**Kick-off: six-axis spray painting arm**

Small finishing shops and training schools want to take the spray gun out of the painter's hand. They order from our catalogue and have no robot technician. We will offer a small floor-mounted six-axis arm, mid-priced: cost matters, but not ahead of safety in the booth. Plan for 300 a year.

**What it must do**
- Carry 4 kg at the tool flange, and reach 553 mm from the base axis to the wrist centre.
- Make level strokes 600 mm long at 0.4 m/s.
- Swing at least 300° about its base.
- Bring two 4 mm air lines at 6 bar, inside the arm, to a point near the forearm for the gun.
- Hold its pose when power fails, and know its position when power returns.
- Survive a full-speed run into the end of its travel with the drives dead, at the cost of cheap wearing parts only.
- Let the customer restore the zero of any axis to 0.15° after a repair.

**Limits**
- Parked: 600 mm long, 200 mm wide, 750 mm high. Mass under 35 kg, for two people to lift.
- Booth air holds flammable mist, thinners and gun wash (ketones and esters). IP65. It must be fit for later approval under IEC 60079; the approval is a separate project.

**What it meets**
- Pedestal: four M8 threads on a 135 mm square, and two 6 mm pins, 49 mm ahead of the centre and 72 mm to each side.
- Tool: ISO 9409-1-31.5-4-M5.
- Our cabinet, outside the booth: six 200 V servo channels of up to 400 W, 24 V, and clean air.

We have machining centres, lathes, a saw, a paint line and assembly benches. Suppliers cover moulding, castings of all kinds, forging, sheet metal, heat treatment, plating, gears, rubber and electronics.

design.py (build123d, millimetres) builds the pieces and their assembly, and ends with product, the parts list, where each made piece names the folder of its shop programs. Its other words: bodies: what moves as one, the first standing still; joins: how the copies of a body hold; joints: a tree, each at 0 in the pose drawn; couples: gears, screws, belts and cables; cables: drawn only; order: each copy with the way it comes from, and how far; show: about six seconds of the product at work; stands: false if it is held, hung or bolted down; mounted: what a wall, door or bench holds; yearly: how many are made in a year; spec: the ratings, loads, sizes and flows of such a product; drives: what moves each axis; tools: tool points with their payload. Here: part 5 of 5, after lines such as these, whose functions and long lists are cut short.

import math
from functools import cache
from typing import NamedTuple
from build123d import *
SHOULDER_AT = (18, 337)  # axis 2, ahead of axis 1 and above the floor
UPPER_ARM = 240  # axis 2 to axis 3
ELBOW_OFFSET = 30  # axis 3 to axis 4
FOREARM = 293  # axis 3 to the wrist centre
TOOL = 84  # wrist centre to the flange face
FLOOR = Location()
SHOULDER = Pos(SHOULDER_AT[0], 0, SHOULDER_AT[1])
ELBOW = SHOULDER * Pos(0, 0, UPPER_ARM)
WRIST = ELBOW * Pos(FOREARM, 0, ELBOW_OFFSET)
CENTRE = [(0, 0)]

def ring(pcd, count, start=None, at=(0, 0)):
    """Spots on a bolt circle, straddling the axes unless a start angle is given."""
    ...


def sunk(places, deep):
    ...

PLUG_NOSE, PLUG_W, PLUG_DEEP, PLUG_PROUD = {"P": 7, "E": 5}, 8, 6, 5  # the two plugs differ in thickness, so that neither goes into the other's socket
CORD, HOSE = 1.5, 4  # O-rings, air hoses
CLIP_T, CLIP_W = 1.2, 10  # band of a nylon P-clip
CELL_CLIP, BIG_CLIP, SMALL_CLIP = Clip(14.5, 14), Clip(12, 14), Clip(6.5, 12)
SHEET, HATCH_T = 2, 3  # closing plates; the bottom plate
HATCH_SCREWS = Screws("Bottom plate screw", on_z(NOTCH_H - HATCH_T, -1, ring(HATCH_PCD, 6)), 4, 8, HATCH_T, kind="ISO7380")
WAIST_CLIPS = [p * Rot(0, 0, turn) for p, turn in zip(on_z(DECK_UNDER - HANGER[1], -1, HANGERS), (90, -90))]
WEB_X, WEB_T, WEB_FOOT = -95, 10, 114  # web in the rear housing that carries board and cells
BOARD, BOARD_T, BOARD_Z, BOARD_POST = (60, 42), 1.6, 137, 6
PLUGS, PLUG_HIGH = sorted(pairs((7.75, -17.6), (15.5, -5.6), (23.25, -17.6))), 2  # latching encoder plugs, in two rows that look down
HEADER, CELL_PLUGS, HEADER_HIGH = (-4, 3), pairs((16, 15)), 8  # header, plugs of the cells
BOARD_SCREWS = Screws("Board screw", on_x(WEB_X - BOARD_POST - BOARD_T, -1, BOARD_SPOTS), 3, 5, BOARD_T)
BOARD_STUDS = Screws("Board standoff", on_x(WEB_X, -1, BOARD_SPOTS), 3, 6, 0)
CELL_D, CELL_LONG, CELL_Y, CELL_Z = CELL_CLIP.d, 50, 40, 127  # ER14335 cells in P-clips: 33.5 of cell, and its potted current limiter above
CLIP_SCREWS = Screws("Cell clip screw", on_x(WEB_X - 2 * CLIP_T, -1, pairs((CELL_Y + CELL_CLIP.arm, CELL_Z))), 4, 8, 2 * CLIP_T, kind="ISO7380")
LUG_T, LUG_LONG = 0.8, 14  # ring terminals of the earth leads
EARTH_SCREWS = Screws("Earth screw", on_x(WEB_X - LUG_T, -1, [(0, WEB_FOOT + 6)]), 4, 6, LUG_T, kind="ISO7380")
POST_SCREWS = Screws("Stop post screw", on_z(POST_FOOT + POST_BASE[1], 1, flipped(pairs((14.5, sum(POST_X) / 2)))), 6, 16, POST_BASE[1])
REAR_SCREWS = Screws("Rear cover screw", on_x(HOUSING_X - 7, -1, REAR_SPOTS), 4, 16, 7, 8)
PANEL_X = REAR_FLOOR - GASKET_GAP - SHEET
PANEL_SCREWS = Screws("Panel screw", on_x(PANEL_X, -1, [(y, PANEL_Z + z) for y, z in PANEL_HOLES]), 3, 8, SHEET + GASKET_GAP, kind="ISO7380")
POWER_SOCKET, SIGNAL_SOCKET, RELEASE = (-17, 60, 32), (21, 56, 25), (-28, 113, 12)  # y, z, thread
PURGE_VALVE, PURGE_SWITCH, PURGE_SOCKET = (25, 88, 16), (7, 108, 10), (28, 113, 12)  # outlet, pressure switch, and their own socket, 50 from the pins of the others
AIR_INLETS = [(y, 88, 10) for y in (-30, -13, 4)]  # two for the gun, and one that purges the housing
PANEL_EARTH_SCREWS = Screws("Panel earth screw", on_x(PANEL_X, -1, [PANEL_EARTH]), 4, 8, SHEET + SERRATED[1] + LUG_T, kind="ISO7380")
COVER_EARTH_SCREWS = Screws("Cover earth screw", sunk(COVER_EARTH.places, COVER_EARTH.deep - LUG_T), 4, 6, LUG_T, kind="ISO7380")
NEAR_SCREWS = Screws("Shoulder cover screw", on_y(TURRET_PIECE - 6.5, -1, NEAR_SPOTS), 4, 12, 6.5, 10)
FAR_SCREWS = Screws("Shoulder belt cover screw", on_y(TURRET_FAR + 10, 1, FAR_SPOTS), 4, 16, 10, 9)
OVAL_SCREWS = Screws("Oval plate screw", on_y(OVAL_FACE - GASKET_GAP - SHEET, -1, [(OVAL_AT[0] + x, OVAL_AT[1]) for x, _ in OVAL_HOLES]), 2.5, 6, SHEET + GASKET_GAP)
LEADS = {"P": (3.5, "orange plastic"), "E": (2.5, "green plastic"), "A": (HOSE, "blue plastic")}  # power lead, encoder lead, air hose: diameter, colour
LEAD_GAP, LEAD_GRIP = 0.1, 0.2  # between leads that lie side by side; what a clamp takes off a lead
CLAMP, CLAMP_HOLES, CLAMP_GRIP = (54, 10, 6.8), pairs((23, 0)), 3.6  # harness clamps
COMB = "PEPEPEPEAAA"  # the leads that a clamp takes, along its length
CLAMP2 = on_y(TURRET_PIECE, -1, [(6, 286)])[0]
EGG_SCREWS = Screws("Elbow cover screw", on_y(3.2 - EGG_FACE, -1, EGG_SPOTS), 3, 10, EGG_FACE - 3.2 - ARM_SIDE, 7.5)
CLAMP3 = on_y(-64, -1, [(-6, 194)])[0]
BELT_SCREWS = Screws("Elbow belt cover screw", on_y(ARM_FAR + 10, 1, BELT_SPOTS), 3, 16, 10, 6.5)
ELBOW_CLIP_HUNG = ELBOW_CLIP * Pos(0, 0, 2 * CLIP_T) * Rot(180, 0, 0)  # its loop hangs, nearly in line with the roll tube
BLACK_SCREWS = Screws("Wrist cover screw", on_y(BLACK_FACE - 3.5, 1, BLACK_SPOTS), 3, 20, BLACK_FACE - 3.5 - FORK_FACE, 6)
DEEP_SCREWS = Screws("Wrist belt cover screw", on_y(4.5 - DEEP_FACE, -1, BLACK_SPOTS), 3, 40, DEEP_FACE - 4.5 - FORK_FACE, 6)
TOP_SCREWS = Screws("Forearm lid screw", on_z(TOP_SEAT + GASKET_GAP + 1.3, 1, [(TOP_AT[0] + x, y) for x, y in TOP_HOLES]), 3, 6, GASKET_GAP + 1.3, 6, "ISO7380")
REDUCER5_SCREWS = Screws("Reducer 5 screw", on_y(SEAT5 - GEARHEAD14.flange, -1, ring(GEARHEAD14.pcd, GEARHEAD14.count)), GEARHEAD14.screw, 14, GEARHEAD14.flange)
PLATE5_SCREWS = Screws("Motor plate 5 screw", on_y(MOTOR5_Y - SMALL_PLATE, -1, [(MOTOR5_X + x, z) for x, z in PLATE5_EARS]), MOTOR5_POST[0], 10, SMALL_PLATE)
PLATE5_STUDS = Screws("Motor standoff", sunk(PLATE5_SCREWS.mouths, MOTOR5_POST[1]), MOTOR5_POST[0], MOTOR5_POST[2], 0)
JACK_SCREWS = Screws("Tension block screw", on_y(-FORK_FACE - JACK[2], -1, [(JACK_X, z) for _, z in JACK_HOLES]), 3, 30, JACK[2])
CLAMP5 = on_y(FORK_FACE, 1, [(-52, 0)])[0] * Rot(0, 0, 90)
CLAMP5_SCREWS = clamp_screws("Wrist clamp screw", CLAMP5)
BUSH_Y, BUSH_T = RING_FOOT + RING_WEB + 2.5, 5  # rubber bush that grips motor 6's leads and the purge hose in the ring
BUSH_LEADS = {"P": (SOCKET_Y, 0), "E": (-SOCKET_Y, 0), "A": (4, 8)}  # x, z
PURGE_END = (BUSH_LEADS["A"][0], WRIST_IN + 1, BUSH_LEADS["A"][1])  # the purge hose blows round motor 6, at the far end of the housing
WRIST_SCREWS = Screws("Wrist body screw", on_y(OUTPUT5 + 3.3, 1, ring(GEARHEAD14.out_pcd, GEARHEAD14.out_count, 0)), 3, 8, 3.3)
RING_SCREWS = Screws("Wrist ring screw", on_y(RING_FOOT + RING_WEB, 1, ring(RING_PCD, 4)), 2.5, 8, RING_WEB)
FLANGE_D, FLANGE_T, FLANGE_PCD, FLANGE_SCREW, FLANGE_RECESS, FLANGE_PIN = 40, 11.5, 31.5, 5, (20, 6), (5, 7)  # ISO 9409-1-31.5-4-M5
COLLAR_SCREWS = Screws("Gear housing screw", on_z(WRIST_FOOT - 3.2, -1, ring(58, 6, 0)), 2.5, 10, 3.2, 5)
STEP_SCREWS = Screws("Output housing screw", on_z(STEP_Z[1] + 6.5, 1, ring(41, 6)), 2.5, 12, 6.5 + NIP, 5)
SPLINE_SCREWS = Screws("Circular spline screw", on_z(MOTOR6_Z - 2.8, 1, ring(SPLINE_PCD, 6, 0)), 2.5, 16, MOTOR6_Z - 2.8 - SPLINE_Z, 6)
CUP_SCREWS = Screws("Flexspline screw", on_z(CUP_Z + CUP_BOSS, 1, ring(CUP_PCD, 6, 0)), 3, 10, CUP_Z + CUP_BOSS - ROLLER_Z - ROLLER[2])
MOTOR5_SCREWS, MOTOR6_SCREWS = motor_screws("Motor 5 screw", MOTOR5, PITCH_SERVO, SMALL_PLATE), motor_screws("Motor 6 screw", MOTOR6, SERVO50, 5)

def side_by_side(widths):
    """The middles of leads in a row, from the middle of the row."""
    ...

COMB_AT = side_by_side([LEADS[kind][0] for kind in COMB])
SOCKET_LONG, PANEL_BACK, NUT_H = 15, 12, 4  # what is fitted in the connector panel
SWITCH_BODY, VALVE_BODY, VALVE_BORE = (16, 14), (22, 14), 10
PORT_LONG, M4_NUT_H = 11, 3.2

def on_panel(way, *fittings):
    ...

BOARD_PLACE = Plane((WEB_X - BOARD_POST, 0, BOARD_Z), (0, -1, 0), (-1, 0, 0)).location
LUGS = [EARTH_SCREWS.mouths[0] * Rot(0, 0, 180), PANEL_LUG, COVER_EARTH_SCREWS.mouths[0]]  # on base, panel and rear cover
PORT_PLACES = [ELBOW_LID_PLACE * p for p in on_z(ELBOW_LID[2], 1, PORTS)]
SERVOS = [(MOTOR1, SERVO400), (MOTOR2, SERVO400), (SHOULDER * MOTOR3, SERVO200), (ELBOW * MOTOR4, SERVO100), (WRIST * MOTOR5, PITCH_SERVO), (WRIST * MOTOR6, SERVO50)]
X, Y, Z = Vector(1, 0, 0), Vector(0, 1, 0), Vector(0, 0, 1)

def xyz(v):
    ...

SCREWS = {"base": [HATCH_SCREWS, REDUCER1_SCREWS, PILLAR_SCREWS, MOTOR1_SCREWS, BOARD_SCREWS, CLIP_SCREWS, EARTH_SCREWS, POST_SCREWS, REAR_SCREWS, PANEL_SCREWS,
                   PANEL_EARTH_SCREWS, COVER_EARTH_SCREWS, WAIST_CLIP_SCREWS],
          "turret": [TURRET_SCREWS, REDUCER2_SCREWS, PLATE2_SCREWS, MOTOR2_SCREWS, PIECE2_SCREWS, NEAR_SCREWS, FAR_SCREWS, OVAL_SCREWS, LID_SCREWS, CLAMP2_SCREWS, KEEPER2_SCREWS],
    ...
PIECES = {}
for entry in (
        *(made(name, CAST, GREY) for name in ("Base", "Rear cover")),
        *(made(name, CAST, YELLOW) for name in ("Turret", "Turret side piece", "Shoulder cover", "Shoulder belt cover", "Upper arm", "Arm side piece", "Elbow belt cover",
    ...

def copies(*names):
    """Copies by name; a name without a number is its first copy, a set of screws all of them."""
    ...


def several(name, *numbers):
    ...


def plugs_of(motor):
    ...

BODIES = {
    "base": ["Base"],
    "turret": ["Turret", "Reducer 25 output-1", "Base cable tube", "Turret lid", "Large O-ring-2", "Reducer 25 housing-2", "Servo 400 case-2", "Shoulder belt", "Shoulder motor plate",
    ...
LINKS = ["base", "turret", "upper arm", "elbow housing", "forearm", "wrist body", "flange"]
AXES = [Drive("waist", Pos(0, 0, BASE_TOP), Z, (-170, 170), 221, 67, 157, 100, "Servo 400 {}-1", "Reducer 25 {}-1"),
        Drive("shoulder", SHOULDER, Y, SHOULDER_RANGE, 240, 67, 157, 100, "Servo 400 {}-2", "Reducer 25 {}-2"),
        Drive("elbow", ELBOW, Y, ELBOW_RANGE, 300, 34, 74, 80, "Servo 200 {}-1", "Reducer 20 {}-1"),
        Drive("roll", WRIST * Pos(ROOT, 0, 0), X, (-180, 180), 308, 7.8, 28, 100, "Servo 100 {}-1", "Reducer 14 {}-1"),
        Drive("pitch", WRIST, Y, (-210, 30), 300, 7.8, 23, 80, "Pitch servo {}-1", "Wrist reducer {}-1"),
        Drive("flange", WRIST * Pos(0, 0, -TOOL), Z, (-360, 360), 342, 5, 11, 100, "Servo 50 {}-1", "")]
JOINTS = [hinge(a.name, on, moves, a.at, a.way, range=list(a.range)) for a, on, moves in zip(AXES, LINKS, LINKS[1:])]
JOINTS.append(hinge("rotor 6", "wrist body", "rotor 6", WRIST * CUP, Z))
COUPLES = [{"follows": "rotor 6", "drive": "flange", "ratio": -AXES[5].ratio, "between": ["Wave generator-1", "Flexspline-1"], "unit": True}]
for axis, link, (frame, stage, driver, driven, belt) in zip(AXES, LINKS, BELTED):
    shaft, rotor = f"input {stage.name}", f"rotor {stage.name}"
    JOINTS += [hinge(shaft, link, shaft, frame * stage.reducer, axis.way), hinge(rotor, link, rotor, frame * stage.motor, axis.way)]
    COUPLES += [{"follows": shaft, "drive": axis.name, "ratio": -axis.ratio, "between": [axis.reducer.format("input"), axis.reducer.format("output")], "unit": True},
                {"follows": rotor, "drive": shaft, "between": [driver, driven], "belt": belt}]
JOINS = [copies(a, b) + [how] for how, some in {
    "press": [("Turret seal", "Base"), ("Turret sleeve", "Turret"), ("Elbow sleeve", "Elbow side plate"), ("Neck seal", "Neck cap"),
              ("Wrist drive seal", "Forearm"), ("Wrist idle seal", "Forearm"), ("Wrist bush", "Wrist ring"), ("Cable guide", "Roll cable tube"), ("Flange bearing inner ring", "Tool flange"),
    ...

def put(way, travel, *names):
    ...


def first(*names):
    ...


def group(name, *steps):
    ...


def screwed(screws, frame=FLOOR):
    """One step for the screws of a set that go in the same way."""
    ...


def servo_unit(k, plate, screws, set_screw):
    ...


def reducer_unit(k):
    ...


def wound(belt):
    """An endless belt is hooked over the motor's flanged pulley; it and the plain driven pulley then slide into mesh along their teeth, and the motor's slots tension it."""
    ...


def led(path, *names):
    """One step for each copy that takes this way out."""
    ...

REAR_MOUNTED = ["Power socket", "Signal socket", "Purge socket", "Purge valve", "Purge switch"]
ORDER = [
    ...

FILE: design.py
    put(X, 80, "Wrist body"), reducer_unit(5), put(-Y, 25, "@reducer 5"), *screwed(REDUCER5_SCREWS), *screwed(WRIST_SCREWS),
    put(Y, 25, "Wrist ring"), *screwed(RING_SCREWS),
    group("axis 6", first("Output housing"), put(-Z, 8, "Flange seal"), put(Z, 20, "Flange bearing outer ring", "Flange bearing inner ring"), put(-Z, 25, "Tool flange"),
          put(Z, 10, "Clamp washer"), put(Z, 10, "Gear housing"), *screwed(STEP_SCREWS), put(Z, 15, "Wrist O-ring"), put(Z, 30, "Flexspline"), *screwed(CUP_SCREWS), put(Z, 10, "Circular spline"),
          put(Z, 10, "Motor adapter"), *screwed(SPLINE_SCREWS),
          group("motor 6", first("Servo 50 case", "Servo 50 rotor"), put(-Z, 12, "Wave generator"), put(X, 10, "Wave generator screw-1"), put(Y, 10, "Wave generator screw-2")),
          put(Z, 20, "@motor 6"), *screwed(MOTOR6_SCREWS)),
    put(-Z, 110, "@axis 6"), *screwed(COLLAR_SCREWS),
    servo_unit(5, "Wrist motor plate", MOTOR5_SCREWS, "Small set screw-2"), *screwed(PLATE5_STUDS), put(-Y, 100, "@motor 5"), *screwed(PLATE5_SCREWS),
    group("tensioner", first("Tension block"), put(X, 15, "Tension screw")), put(-Y, 15, "@tensioner"), *screwed(JACK_SCREWS), wound("Wrist belt"),
    # The roll's coil is laid and motor 5 plugged under the forearm's lid, and motor 6 through the wrist ring
    *led([[0, 0, 8], [-4, 2, 0], [0, 0, 30]], "Power plug-5"), *led([[0, 0, 7], [0, 10, 0], [-16, 0, 0], [0, 0, 30]], "Encoder plug-5"),
    put(Y, 40, *plugs_of(6)), put(Y, 15, "Wrist bush"), put(Y, 15, "Cable clamp-3"), *screwed(CLAMP5_SCREWS),
    put(-Y, 20, "Wrist gasket-1", "Elbow gasket", "Shoulder gasket"), put(Y, 25, "Wrist gasket-2", "Elbow belt gasket", "Shoulder belt gasket"),
    put(-Y, 40, "Wrist belt cover", "Elbow cover", "Shoulder cover"), put(Y, 30, "Wrist cover", "Elbow belt cover", "Shoulder belt cover"), put(-Y, 10, "Oval gasket"), put(-Y, 10, "Oval plate"),
    *(step for s in (BLACK_SCREWS, DEEP_SCREWS, EGG_SCREWS, NEAR_SCREWS, BELT_SCREWS, FAR_SCREWS, OVAL_SCREWS) for step in screwed(s)),
    put(Z, 10, "Forearm lid gasket"), put(Z, 10, "Forearm lid"), *screwed(TOP_SCREWS),
    put(-X, 30, "Stop post"), *screwed(POST_SCREWS), put(-Y, 10, "Stop pad-1"), put(Y, 10, "Stop pad-2"),
    put(-X, 20, "Earth lug-1"), *screwed(EARTH_SCREWS), *screwed(BOARD_STUDS), put(-X, 20, "Interface board"), *screwed(BOARD_SCREWS),
    *(step for k in (1, 2) for step in (group(f"cell {k}", first(f"Backup cell-{k}"), put(-Z, 35, f"Cell clip-{k}")), put(-X, 25, f"@cell {k}"))), *screwed(CLIP_SCREWS),
    group("rear cover", first("Rear cover"), put(X, 15, "Earth lug-3"), *screwed(COVER_EARTH_SCREWS)), put(-X, 15, "Rear gasket"), put(-X, 15, "@rear cover"), *screwed(REAR_SCREWS), put(-X, 25, "Panel gasket"),
    group("panel", first("Connector panel"), put(-X, 22, "Brake release button", *several("Air inlet", 1, 2, 3)), put(X, 22, "Button nut", *several("Air inlet nut", 1, 2, 3)),
          *screwed(PANEL_EARTH_SCREWS), put(X, 10, "Serrated washer"), put(X, 10, "Earth lug-2"), put(X, 10, "Earth nut"),
          put(X, 22, *REAR_MOUNTED), put(-X, 22, *(f"{name} nut" for name in REAR_MOUNTED))), put(-X, 40, "@panel"), *screwed(PANEL_SCREWS),
    put(-Z, 10, "Hatch O-ring"), put(-Z, 10, "Bottom plate"), *screwed(HATCH_SCREWS)]

# The harness. P: a servo's three phases, earth and brake pair; E: its encoder's five wires
# A lead is loose cores of ETFE robot wire (strands of 0.08, rated for 360 degrees of twist a metre each way), greased, without sheath or braid; only a data pair has a screen, wound on spirally.
# Only clips, clamps and the wrist bush grip it, and a cable tie on each motor's case before the plugs (not drawn, simplified); the other stations just say where it lies.
# Least free lengths: waist 480 for 170 degrees each way, shoulder 340 for 105, elbow 315 for 113, roll 503 for 180: under 360 degrees a metre. At the pitch a coil of 210 winds up, and isn't twisted
FRAMES = dict(zip(LINKS, (FLOOR, FLOOR, SHOULDER, ELBOW, WRIST, WRIST, WRIST)))
BOARD_BUNDLE, ELBOW_BUNDLE, ROLL_BUNDLE = 8, 13, 10
ROUTES = {name: [] for name in "P1 E1 P2 E2 P3 E3 P4 E4 P5 E5 P6 E6 A1 A2 A3".split()}


def stop(body, at, way):
    frame = FRAMES[body]
    return [body, xyz((frame * Pos(at)).position), xyz(Vector(way).normalized())]


def lead(name, body, *stations):
    ROUTES[name] += [stop(body, *station) for station in stations]


def carried(across, stations):
    """Each station with the plane square to its way, whose x starts along across and is carried on without a twist."""
    last = Vector(stations[0][1]).normalized()
    side = last.cross(across).cross(last)
    for at, way, *more in stations:
        way = Vector(way).normalized()
        side, last = side - (last + way) * side.dot(way) / (1 + last.dot(way)), way
        yield Plane(at, side, way), *more


def lay(names, body, across, *stations):
    """Leads side by side, through stations (point, way, layers); with no layers they lie on a face at that point."""
    names = names.split()
    for plane, layers in carried(across, stations):
        columns = [names[k:k + (layers or 1)] for k in range(0, len(names), layers or 1)]
        for u, column in zip(side_by_side([max(LEADS[n[0]][0] for n in column) for column in columns]), columns):
            for row, name in enumerate(column):
                high = (HOSE + LEAD_GAP) * (row - (len(column) - 1) / 2) if layers else (LEAD_GRIP * (name[0] != "A") - LEADS[name[0]][0]) / 2
                lead(name, body, (plane.from_local_coords((u, high)), plane.z_dir))


def bundle(names, body, d, across, *stations):
    """Leads in a round bundle of this diameter, through stations (point, way); of seven or more, the last lies in the middle."""
    names = names.split()
    spots = ring(d - max(LEADS[n[0]][0] for n in names), len(names) - (len(names) > 6)) + CENTRE
    for plane, in carried(across, stations):
        for name, spot in zip(names, spots):
            lead(name, body, (plane.from_local_coords(spot), plane.z_dir))


def clipped(at, clip):
    """The stations before and behind a clip whose loop lies along x."""
    return [((at * clip.loop()).position + X * side * (CLIP_W / 2 + 1), X) for side in (-1, 1)]


def clamped(at, way, first, count):
    """The stations before and behind a clamp, for count leads from its first groove on."""
    row = side_by_side([LEADS[kind][0] for kind in COMB[first:first + count]])
    middle = at.position + Plane(at).x_dir * (COMB_AT[first] - row[0])
    return [(middle + way * side * (CLAMP[1] / 2 + 1), way, 0) for side in (-1, 1)]


def plug(name, *before):
    """The last bend of a lead, into its plug on a servo."""
    body, (motor, servo) = LINKS[int(name[1]) - 1], SERVOS[int(name[1]) - 1]
    back = FRAMES[body].inverse() * motor * servo.socket(name[0]) * Pos(0, 0, PLUG_PROUD)
    lead(name, body, *before, (back.position, -Plane(back).z_dir))


def on_board(x, y, high):
    return (BOARD_PLACE * Pos(x, y, BOARD_T + high)).position


def wire(d, colour, *stations):
    CABLES.append({"d": d, "finish": f"{colour} plastic", "through": [stop("base", *s) for s in stations]})


def at_lug(lug):
    return (lug * Pos(LUG_LONG, 0, 1.8)).position, -Plane(lug).x_dir


# Service loops lie in the rear housing, so that the wired panel, or the rear cover with it, comes out by 100 and swings aside from the cells
BACK = PANEL_X + PANEL_BACK
POWER_BACK, SERVICE_LOOP = ((BACK, *POWER_SOCKET[:2]), X), [((-104, -15, 44), (0, 0.3, -1)), ((-101, 9, 25), (0.2, 1, 0)), ((-92, 33, 46), (0.2, 0, 1))]
bundle("P1 P2 P3 P4 P5 P6", "base", BIG_CLIP.d, Y, POWER_BACK, *SERVICE_LOOP, ((-87, 11, 67), -Y), ((-82, -20, 71), (0.3, -1, -0.3)))
lead("A1", "base", ((BACK, *AIR_INLETS[0][:2]), X), ((-101, -10, 92), (0, 1, 0.1)))
lead("A2", "base", ((BACK, *AIR_INLETS[1][:2]), X), ((-102, 6, 92), (0, 1, 0.2)))
lead("A3", "base", ((BACK, *AIR_INLETS[2][:2]), X), ((-110, 8, 90), (1, 0.9, 0.5)))
lay("A3 A2 A1", "base", Vector(1, 0, 0.2), ((-104, 33, 99), Y, 1), ((-94, 48, 88), (0.8, 0, -1), 1), ((-79, 25, 75), (0.1, -1, 0.3), 1), ((-88, -25, 79), (0.3, -1, -0.4), 1))
for k, (x, y) in enumerate(PLUGS):
    lead(f"E{k + 1}", "base", (on_board(x, y - 3, PLUG_HIGH), -Z), (on_board(x, -BOARD[1] / 2 - 2, PLUG_HIGH), -Z), ((-93, 3 - x, 103), (1, 0.4, 0.1)))
bundle("E1 E2 E3 E4 E5 E6", "base", BOARD_BUNDLE, Vector(-0.1, 0, 1), ((-72, 38, 112), (1, 0.7, -0.3)))
plug("P1", ((-59, -44, 60), (1, -0.2, -0.3)), ((-20, -40, 48), (1, 0.3, -0.2)), ((9, -18, 35), (0.3, 1, -0.3)))
plug("E1", ((-45, 46, 84), (0.8, 0, -1)), ((-20, 38, 56), (1, -0.5, -0.7)), ((6, 12, 42), (0.3, -1, -0.5)))
bundle("P2 P3 P4 A1 A2 A3 P6 P5", "base", BIG_CLIP.d, Vector(0.1, 1, 0.4), ((-51, -38, 68), (1, 0.1, 0.3)), *clipped(WAIST_CLIPS[0], BIG_CLIP),  # the waist's loops
       ((63, -1, 106), (0, 1, -0.6)), ((49, 41, 70), (-0.2, 0.6, -1)), ((19, 24, 25), (-0.4, -1, -0.1)), ((8, -10, 81), (-0.2, 0.3, 1)))
bundle("E2 E3 E4 E5 E6", "base", SMALL_CLIP.d, Vector(0, 0.7, 1), *clipped(WAIST_CLIPS[1], SMALL_CLIP),
       ((52, 21, 114), (0.3, -1, 0.1)), ((44, -48, 66), (0, -0.6, -1)), ((32, -23, 26), (-0.5, 1, 0.2)), ((15, 8, 82), (-0.9, -0.1, 1)))
UP_WAIST, UP_SHOULDER, UP_ELBOW, UP_ROLL = "P2 P3 P4 A1 P5 P6 A2 A3 E2 E3 E4 E5 E6", "P3 E3 P4 E4 P5 E5 P6 E6 A1 A2 A3", "P4 E4 P5 E5 P6 E6 A1 A2 A3", "P5 P6 E6 A3 E5"
lay(UP_WAIST, "base", Y, ((0, 0, 120), Z, 3))
lay(UP_WAIST, "turret", Y, ((4, 1, 198), Z, 3))
plug("P2", ((17, 10, 215), (0, 1, 0.1)), ((30, 24, 215), X), ((44, 10, 215), -Y), ((37, -24, 217), (-0.4, -1, 0.3)))
plug("E2", ((11, 16, 217), (0.4, 1, 0.1)), ((28, 28, 218), X), ((42, 14, 220), -Y), ((35, -29, 223), (-0.2, -1, 0.6)))
lay(UP_SHOULDER, "turret", Vector(1, 0.2, 0), ((14, -21, 230), (0.2, -1, 0.4), 3), ((20, -47, 237), -Y, 2), ((13, -72, 256), (-0.1, -0.1, 1), 1))
lay(UP_SHOULDER, "turret", X, *clamped(CLAMP2, Z, 0, 11), ((9, -73, 316), (0.2, 0, 1), 1), ((22, -49, 338), Y, 2))
lay(UP_SHOULDER, "upper arm", X, ((4, -33, 1), Y, 2), ((1, -11, -18), (-0.2, 0.2, -1), 3), ((-23, -10, -36), (-1, 0, 0.1), 3), ((-47, -12, -8), Z, 3), ((0, -10, 53), (0.4, -0.7, 1), 3))  # the shoulder's loop
plug("P3", ((-9, -28, 87), (-0.4, -1, 0.3)), ((-14, -49, 104), Z))
plug("E3", ((-4, -27, 89), (-0.7, -1, 0.2)), ((-1, -50, 104), Z))
lay(UP_ELBOW, "upper arm", X, ((3, -24, 74), (0.1, -0.6, 1), 2), ((3, -45, 115), (-0.2, -0.2, 1), 2), ((-4, -50, 150), (0, -0.3, 1), 1), ((-4, -62, 171), (0, -0.9, 1), 1))
lay(UP_ELBOW, "upper arm", X, *clamped(CLAMP3, Z, 2, 9), ((-8, -73, 228), (0.2, -0.2, 1), 1), ((4, -57, 247), Y, 2))
bundle("P4 E4 P6 A1 A3 A2 E6 E5 P5", "elbow housing", ELBOW_BUNDLE, Vector(-1, 1, 0), ((4, -36, 7), (-0.2, 1, 0.2)), ((-19, -20, 6), -X), ((-37, -16, 24), Z), ((-16, -10, 52), X),  # the elbow's coil
       ((9, -25, 30), -Z), ((-23, 1, 4), (-1, 0.1, 0)), ((-42, 1, 24), (0, -0.2, 1)), ((-23, -1, 43), X))
bundle("P4 E4 P6 A3 A2 E6 E5 P5", "elbow housing", BIG_CLIP.d, -Y, *clipped(ELBOW_CLIP_HUNG, BIG_CLIP))
plug("P4", ((29, -19, 33), (0, -1, -0.3)), ((20, -29, 25), (-1, 0, -0.7)))
plug("E4", ((24, -11, 27), (0, -1, -0.6)), ((14, -17, 18), (-1, 0.4, -0.5)))
for k, port in enumerate(sunk(PORT_PLACES, PORT_LONG)):
    lead(f"A{k + 1}", "elbow housing", (port.position, Z))
bundle(UP_ROLL, "elbow housing", ROLL_BUNDLE, Vector(0, -1, 1), ((38, 0, ELBOW_OFFSET), X))
bundle(UP_ROLL, "forearm", ROLL_BUNDLE, -Y, ((-166, 0, 0), X), ((-150, 0, -15), (0.1, -0.2, -1)), ((-150, -13, -26), -Y), ((-151, -29, -10), Z), ((-151, -4, 31), (0, 1, 0.2)),  # the roll's coil
       ((-138, 32, 6), (0.2, 0.2, -1)), ((-134, 0, -33), -Y), ((-141, -31, -1), Z), ((-140, -2, 33), (0.3, 1, 0.2)))
plug("P5", ((-124, 28, 31), X), ((-110, 4, 38), (-0.5, -1, 0.1)))
plug("E5", ((-120, 28, 35), X), ((-104, 0, 37), (-0.3, -1, 0)))
lay("A3 E6 P6", "forearm", Vector(0.2, 0, 1), ((-124, 36, 21), (0.1, 1, -0.2), 1), ((-104, 57, 10), (1, 0.2, -0.1), 1))
lay("A3 E6 P6", "forearm", Z, *clamped(CLAMP5, X, 6, 3))
lay("A3 E6 P6", "forearm", -Y, *(((x, 54, z), (u, 0, w), 1) for x, z, u, w in ((-2, -24, 1, 0), (24, 0, 0, 1), (0, 24.5, -1, 0), (-14, 24.5, -1, 0), (-28, 11, 0, -1), (-15, -2, 1, 0))))  # the pitch's coil
lead("P6", "forearm", ((-6, 51, -2), (1, 0, 0.2)))
for name in ("P6", "E6", "A3"):
    x, z = BUSH_LEADS[name[0]]
    lead(name, "wrist body", ((x, BUSH_Y + BUSH_T, z), -Y))
plug("P6")
plug("E6")
lead("A3", "wrist body", (PURGE_END, -Y))
CABLES = [{"d": LEADS[name[0]][0], "finish": LEADS[name[0]][1], "through": route} for name, route in ROUTES.items()]
wire(3, "grey", (on_board(*HEADER, HEADER_HIGH), (-1, 0.6, 0)), ((-116, 13, 138), (0, 1, -0.3)), ((-113, 51, 100), -Z), ((-115, 49, 50), (0.2, -0.2, -1)), ((-106, 31, 41), (0.1, -1, 0.6)), ((BACK, *SIGNAL_SOCKET[:2]), -X))
wire(2.5, "yellow", POWER_BACK, *SERVICE_LOOP, ((-96, 12, 78), (0, -1, 1)), at_lug(LUGS[0]))
wire(2.5, "yellow", POWER_BACK, ((-110, -10, 70), (-0.2, 0.5, 1)), ((-121, -4.5, 87), (-0.8, 0, 1)), at_lug(LUGS[1]))
wire(2.5, "yellow", POWER_BACK, ((-110, -6, 55), (0, 1, -0.1)), ((-115, 12, 38), -Z), ((-116, -12, 19), -Y), ((-116, -42, 42), (0, -0.5, 1)), at_lug(LUGS[2]))
for side, colour, (x, y) in zip((1, -1), ("red", "black"), CELL_PLUGS):
    cell_x, cell_y = WEB_X - CLIP_T - CELL_D / 2, side * CELL_Y
    wire(1.2, "red", ((cell_x, cell_y, CELL_Z + CELL_LONG / 2), Z), ((-108, side * 35, 157), (-1, -side, 0)), ((-116, side * 22, 154), (0, -side, -0.2)), (on_board(x - 1, y, HEADER_HIGH), X))
    wire(1.2, "black", ((cell_x, cell_y, CELL_Z - CELL_LONG / 2), -Z), ((-110, cell_y, 96), -X), ((-117, cell_y, 103), Z), ((-116, side * 20, 148), (0, -side, 1)), (on_board(x + 1, y, HEADER_HIGH), X))
    wire(1.2, colour, ((PANEL_X + 18, RELEASE[0] + 2 * side, RELEASE[1]), X), ((-109, side - 24, 104), (0, 0.3, -1)), ((-109, 0, 74 + side), (0, 1, -0.4)), ((-113, 14, 66 + side), (-0.5, 1, -0.6)),
         ((BACK, SIGNAL_SOCKET[0] + 2 * side, SIGNAL_SOCKET[1] + 6), -X))
for side, (y, z), long, bow in ((-1, PURGE_SWITCH[:2], SWITCH_BODY[1], ((-107, 16, 110), (0, 1, 0.3))), (1, (PURGE_VALVE[0] + 8, PURGE_VALVE[1]), VALVE_BODY[1], ((-102, 31, 99), (0, -0.1, 1)))):
    wire(2.5, "blue", ((PANEL_X + SHEET + long, y, z), X), bow, ((BACK, PURGE_SOCKET[0] + 1.5 * side, PURGE_SOCKET[1]), -X))


def aim(x, y, z):
    """The joint angles that hold the flange upright at (x, y, z), looking along +x."""
    waist, fore = math.atan2(y, x - TOOL), math.hypot(FOREARM, ELBOW_OFFSET)
    out, up = math.hypot(x - TOOL, y) - SHOULDER_AT[0], z - SHOULDER_AT[1]
    shoulder = math.atan2(out, up) - math.acos((UPPER_ARM ** 2 + out ** 2 + up ** 2 - fore ** 2) / (2 * UPPER_ARM * math.hypot(out, up)))
    dip = math.atan2(ELBOW_OFFSET, FOREARM) - math.atan2(up - UPPER_ARM * math.cos(shoulder), out - UPPER_ARM * math.sin(shoulder))
    roll = math.atan2(math.sin(waist), math.cos(waist) * math.sin(dip))
    pitch = -math.pi / 2 - math.acos(math.cos(waist) * math.cos(dip))
    flange = math.atan2(math.sin(waist) * math.cos(dip), math.sin(dip))
    return {a.name: round(math.degrees(turn), 1) for a, turn in zip(AXES, (waist, shoulder, dip - shoulder, roll, pitch, flange))}


SPRAY_X, SPRAY_Z, SPRAY_STEP = 430, (520, 400), 150  # the flange's distance from axis 1, the heights of the strokes, and a quarter of a stroke
STROKES = [(SPRAY_X, way * k * SPRAY_STEP, z) for way, z in zip((1, -1), SPRAY_Z) for k in range(-2, 3)]

product = {
    "name": "Six-axis spray painting arm",
    "yearly": 300,
    "pieces": PIECES,
    "bodies": {body: copies(*names, *SCREWS.get(body, [])) for body, names in BODIES.items()},
    "joins": JOINS,
    "joints": JOINTS,
    "couples": COUPLES,
    "drives": [{"joint": a.name, "by": [a.servo.format("case"), a.servo.format("rotor")], "rated": a.rated, "peak": a.peak, "speed": a.speed, "brake": True} for a in AXES],
    "tools": [{"on": "Tool flange-1", "at": xyz(AXES[5].at.position), "payload_kg": 4}],
    "order": ORDER,
    # Supply, all from the cabinet, which is left out and stands outside the booth. Six servo drives on 200 V give the motors' phases: 2.8 A rated and 8.5 A peak on axes 1 and 2,
    # 1.6 and 4.9 A on axis 3, 1.0 and 3.0 A on axes 4 and 5, 0.7 and 2.1 A on axis 6. They come through the power socket (10 A a pin) and leads P1 to P6 (six cores of 0.3 mm2).
    # 24 V, 2 A: each drive's brake output lifts its motor's spring brake (0.3 A) through a pair in the same lead. At the socket the brakes share one return pin, and the motors one earth pin.
    # The stop buttons on cabinet and pendant drop a two-channel safety relay, which cuts the drives' power and this 24 V, so that all brakes close.
    # 24 V, 0.5 A, a rail of its own that no stop button cuts: it runs over two pins of the signal socket through the release button to a six-way selector on the cabinet,
    # and through a diode to the brake of the one axis chosen. That axis is free while the button is held, with the drives dead.
    # 5 V, 0.6 A: through the signal socket and a screened lead to the interface board and its 1.1 A resettable fuse, and on through leads E1 to E6 to the encoders, each with its data pair to its drive.
    # The screens of E1 to E6 go over the sixth pin of their plugs to the board's mounting pads, and over the signal socket to the drives; P1 to P6 are screened by the earthed housing.
    # 3.6 V, 0.2 mA: two cells, each with 100 ohms potted to it (36 mA into a short) and behind a diode on the board, keep the encoders' turn counts while the cabinet is off.
    # Earth: the earth pin is bonded to base, panel and rear cover, each at a screw of its own.
    # Purge (IEC 60079-2): clean air at 1 bar goes from the third inlet through hose A3 to the wrist body, comes back through every link beside the harness, and leaves by the valve in the panel.
    # The flow switch in that valve proves the flow at the outlet: of 30 l a minute, 25 must come out for 2.5 minutes, ten times the housing's room, before the cabinet lets any rail on.
    # The base then stands at 5.7 mbar and the wrist at 8. Afterwards the cabinet holds 3 mbar; under 1 mbar the pressure switch, beside the outlet where the pressure is least, cuts all rails.
    # A stuck valve, a leak, a cover off or a shut hose opens one of the two. 8 V, 8 mA, Ex ia: each has a barrier in the cabinet, and a sheathed blue lead, potted at both ends, to the purge socket.
    # Air, 6 bar: the first two inlets lead through a hose each to a port on the elbow. Hoses are only drawn, so only the purge's way back is listed as a flow
    "cables": CABLES,
    "show": [{"move": aim(*STROKES[0]), "seconds": 1.2},
             *({"move": aim(*spot), "seconds": 0.4, "steady": True} for spot in STROKES[1:]),
             {"move": {a.name: 0 for a in AXES}, "seconds": 1.2}],
    "spec": {"grams": 27000, "ip": 65, "mates": [["Tool flange-1", f"PCD {FLANGE_PCD}"], ["Base-1", "holes 135"]],
             "flows": [{"of": "air", "bar": 0.008, "in": xyz((WRIST * Pos(PURGE_END)).position), "out": xyz(on_panel(-1, PURGE_VALVE)[0].position), "bore": 4}]},
    "stands": False,
    "mounted": ["Base-1"]}
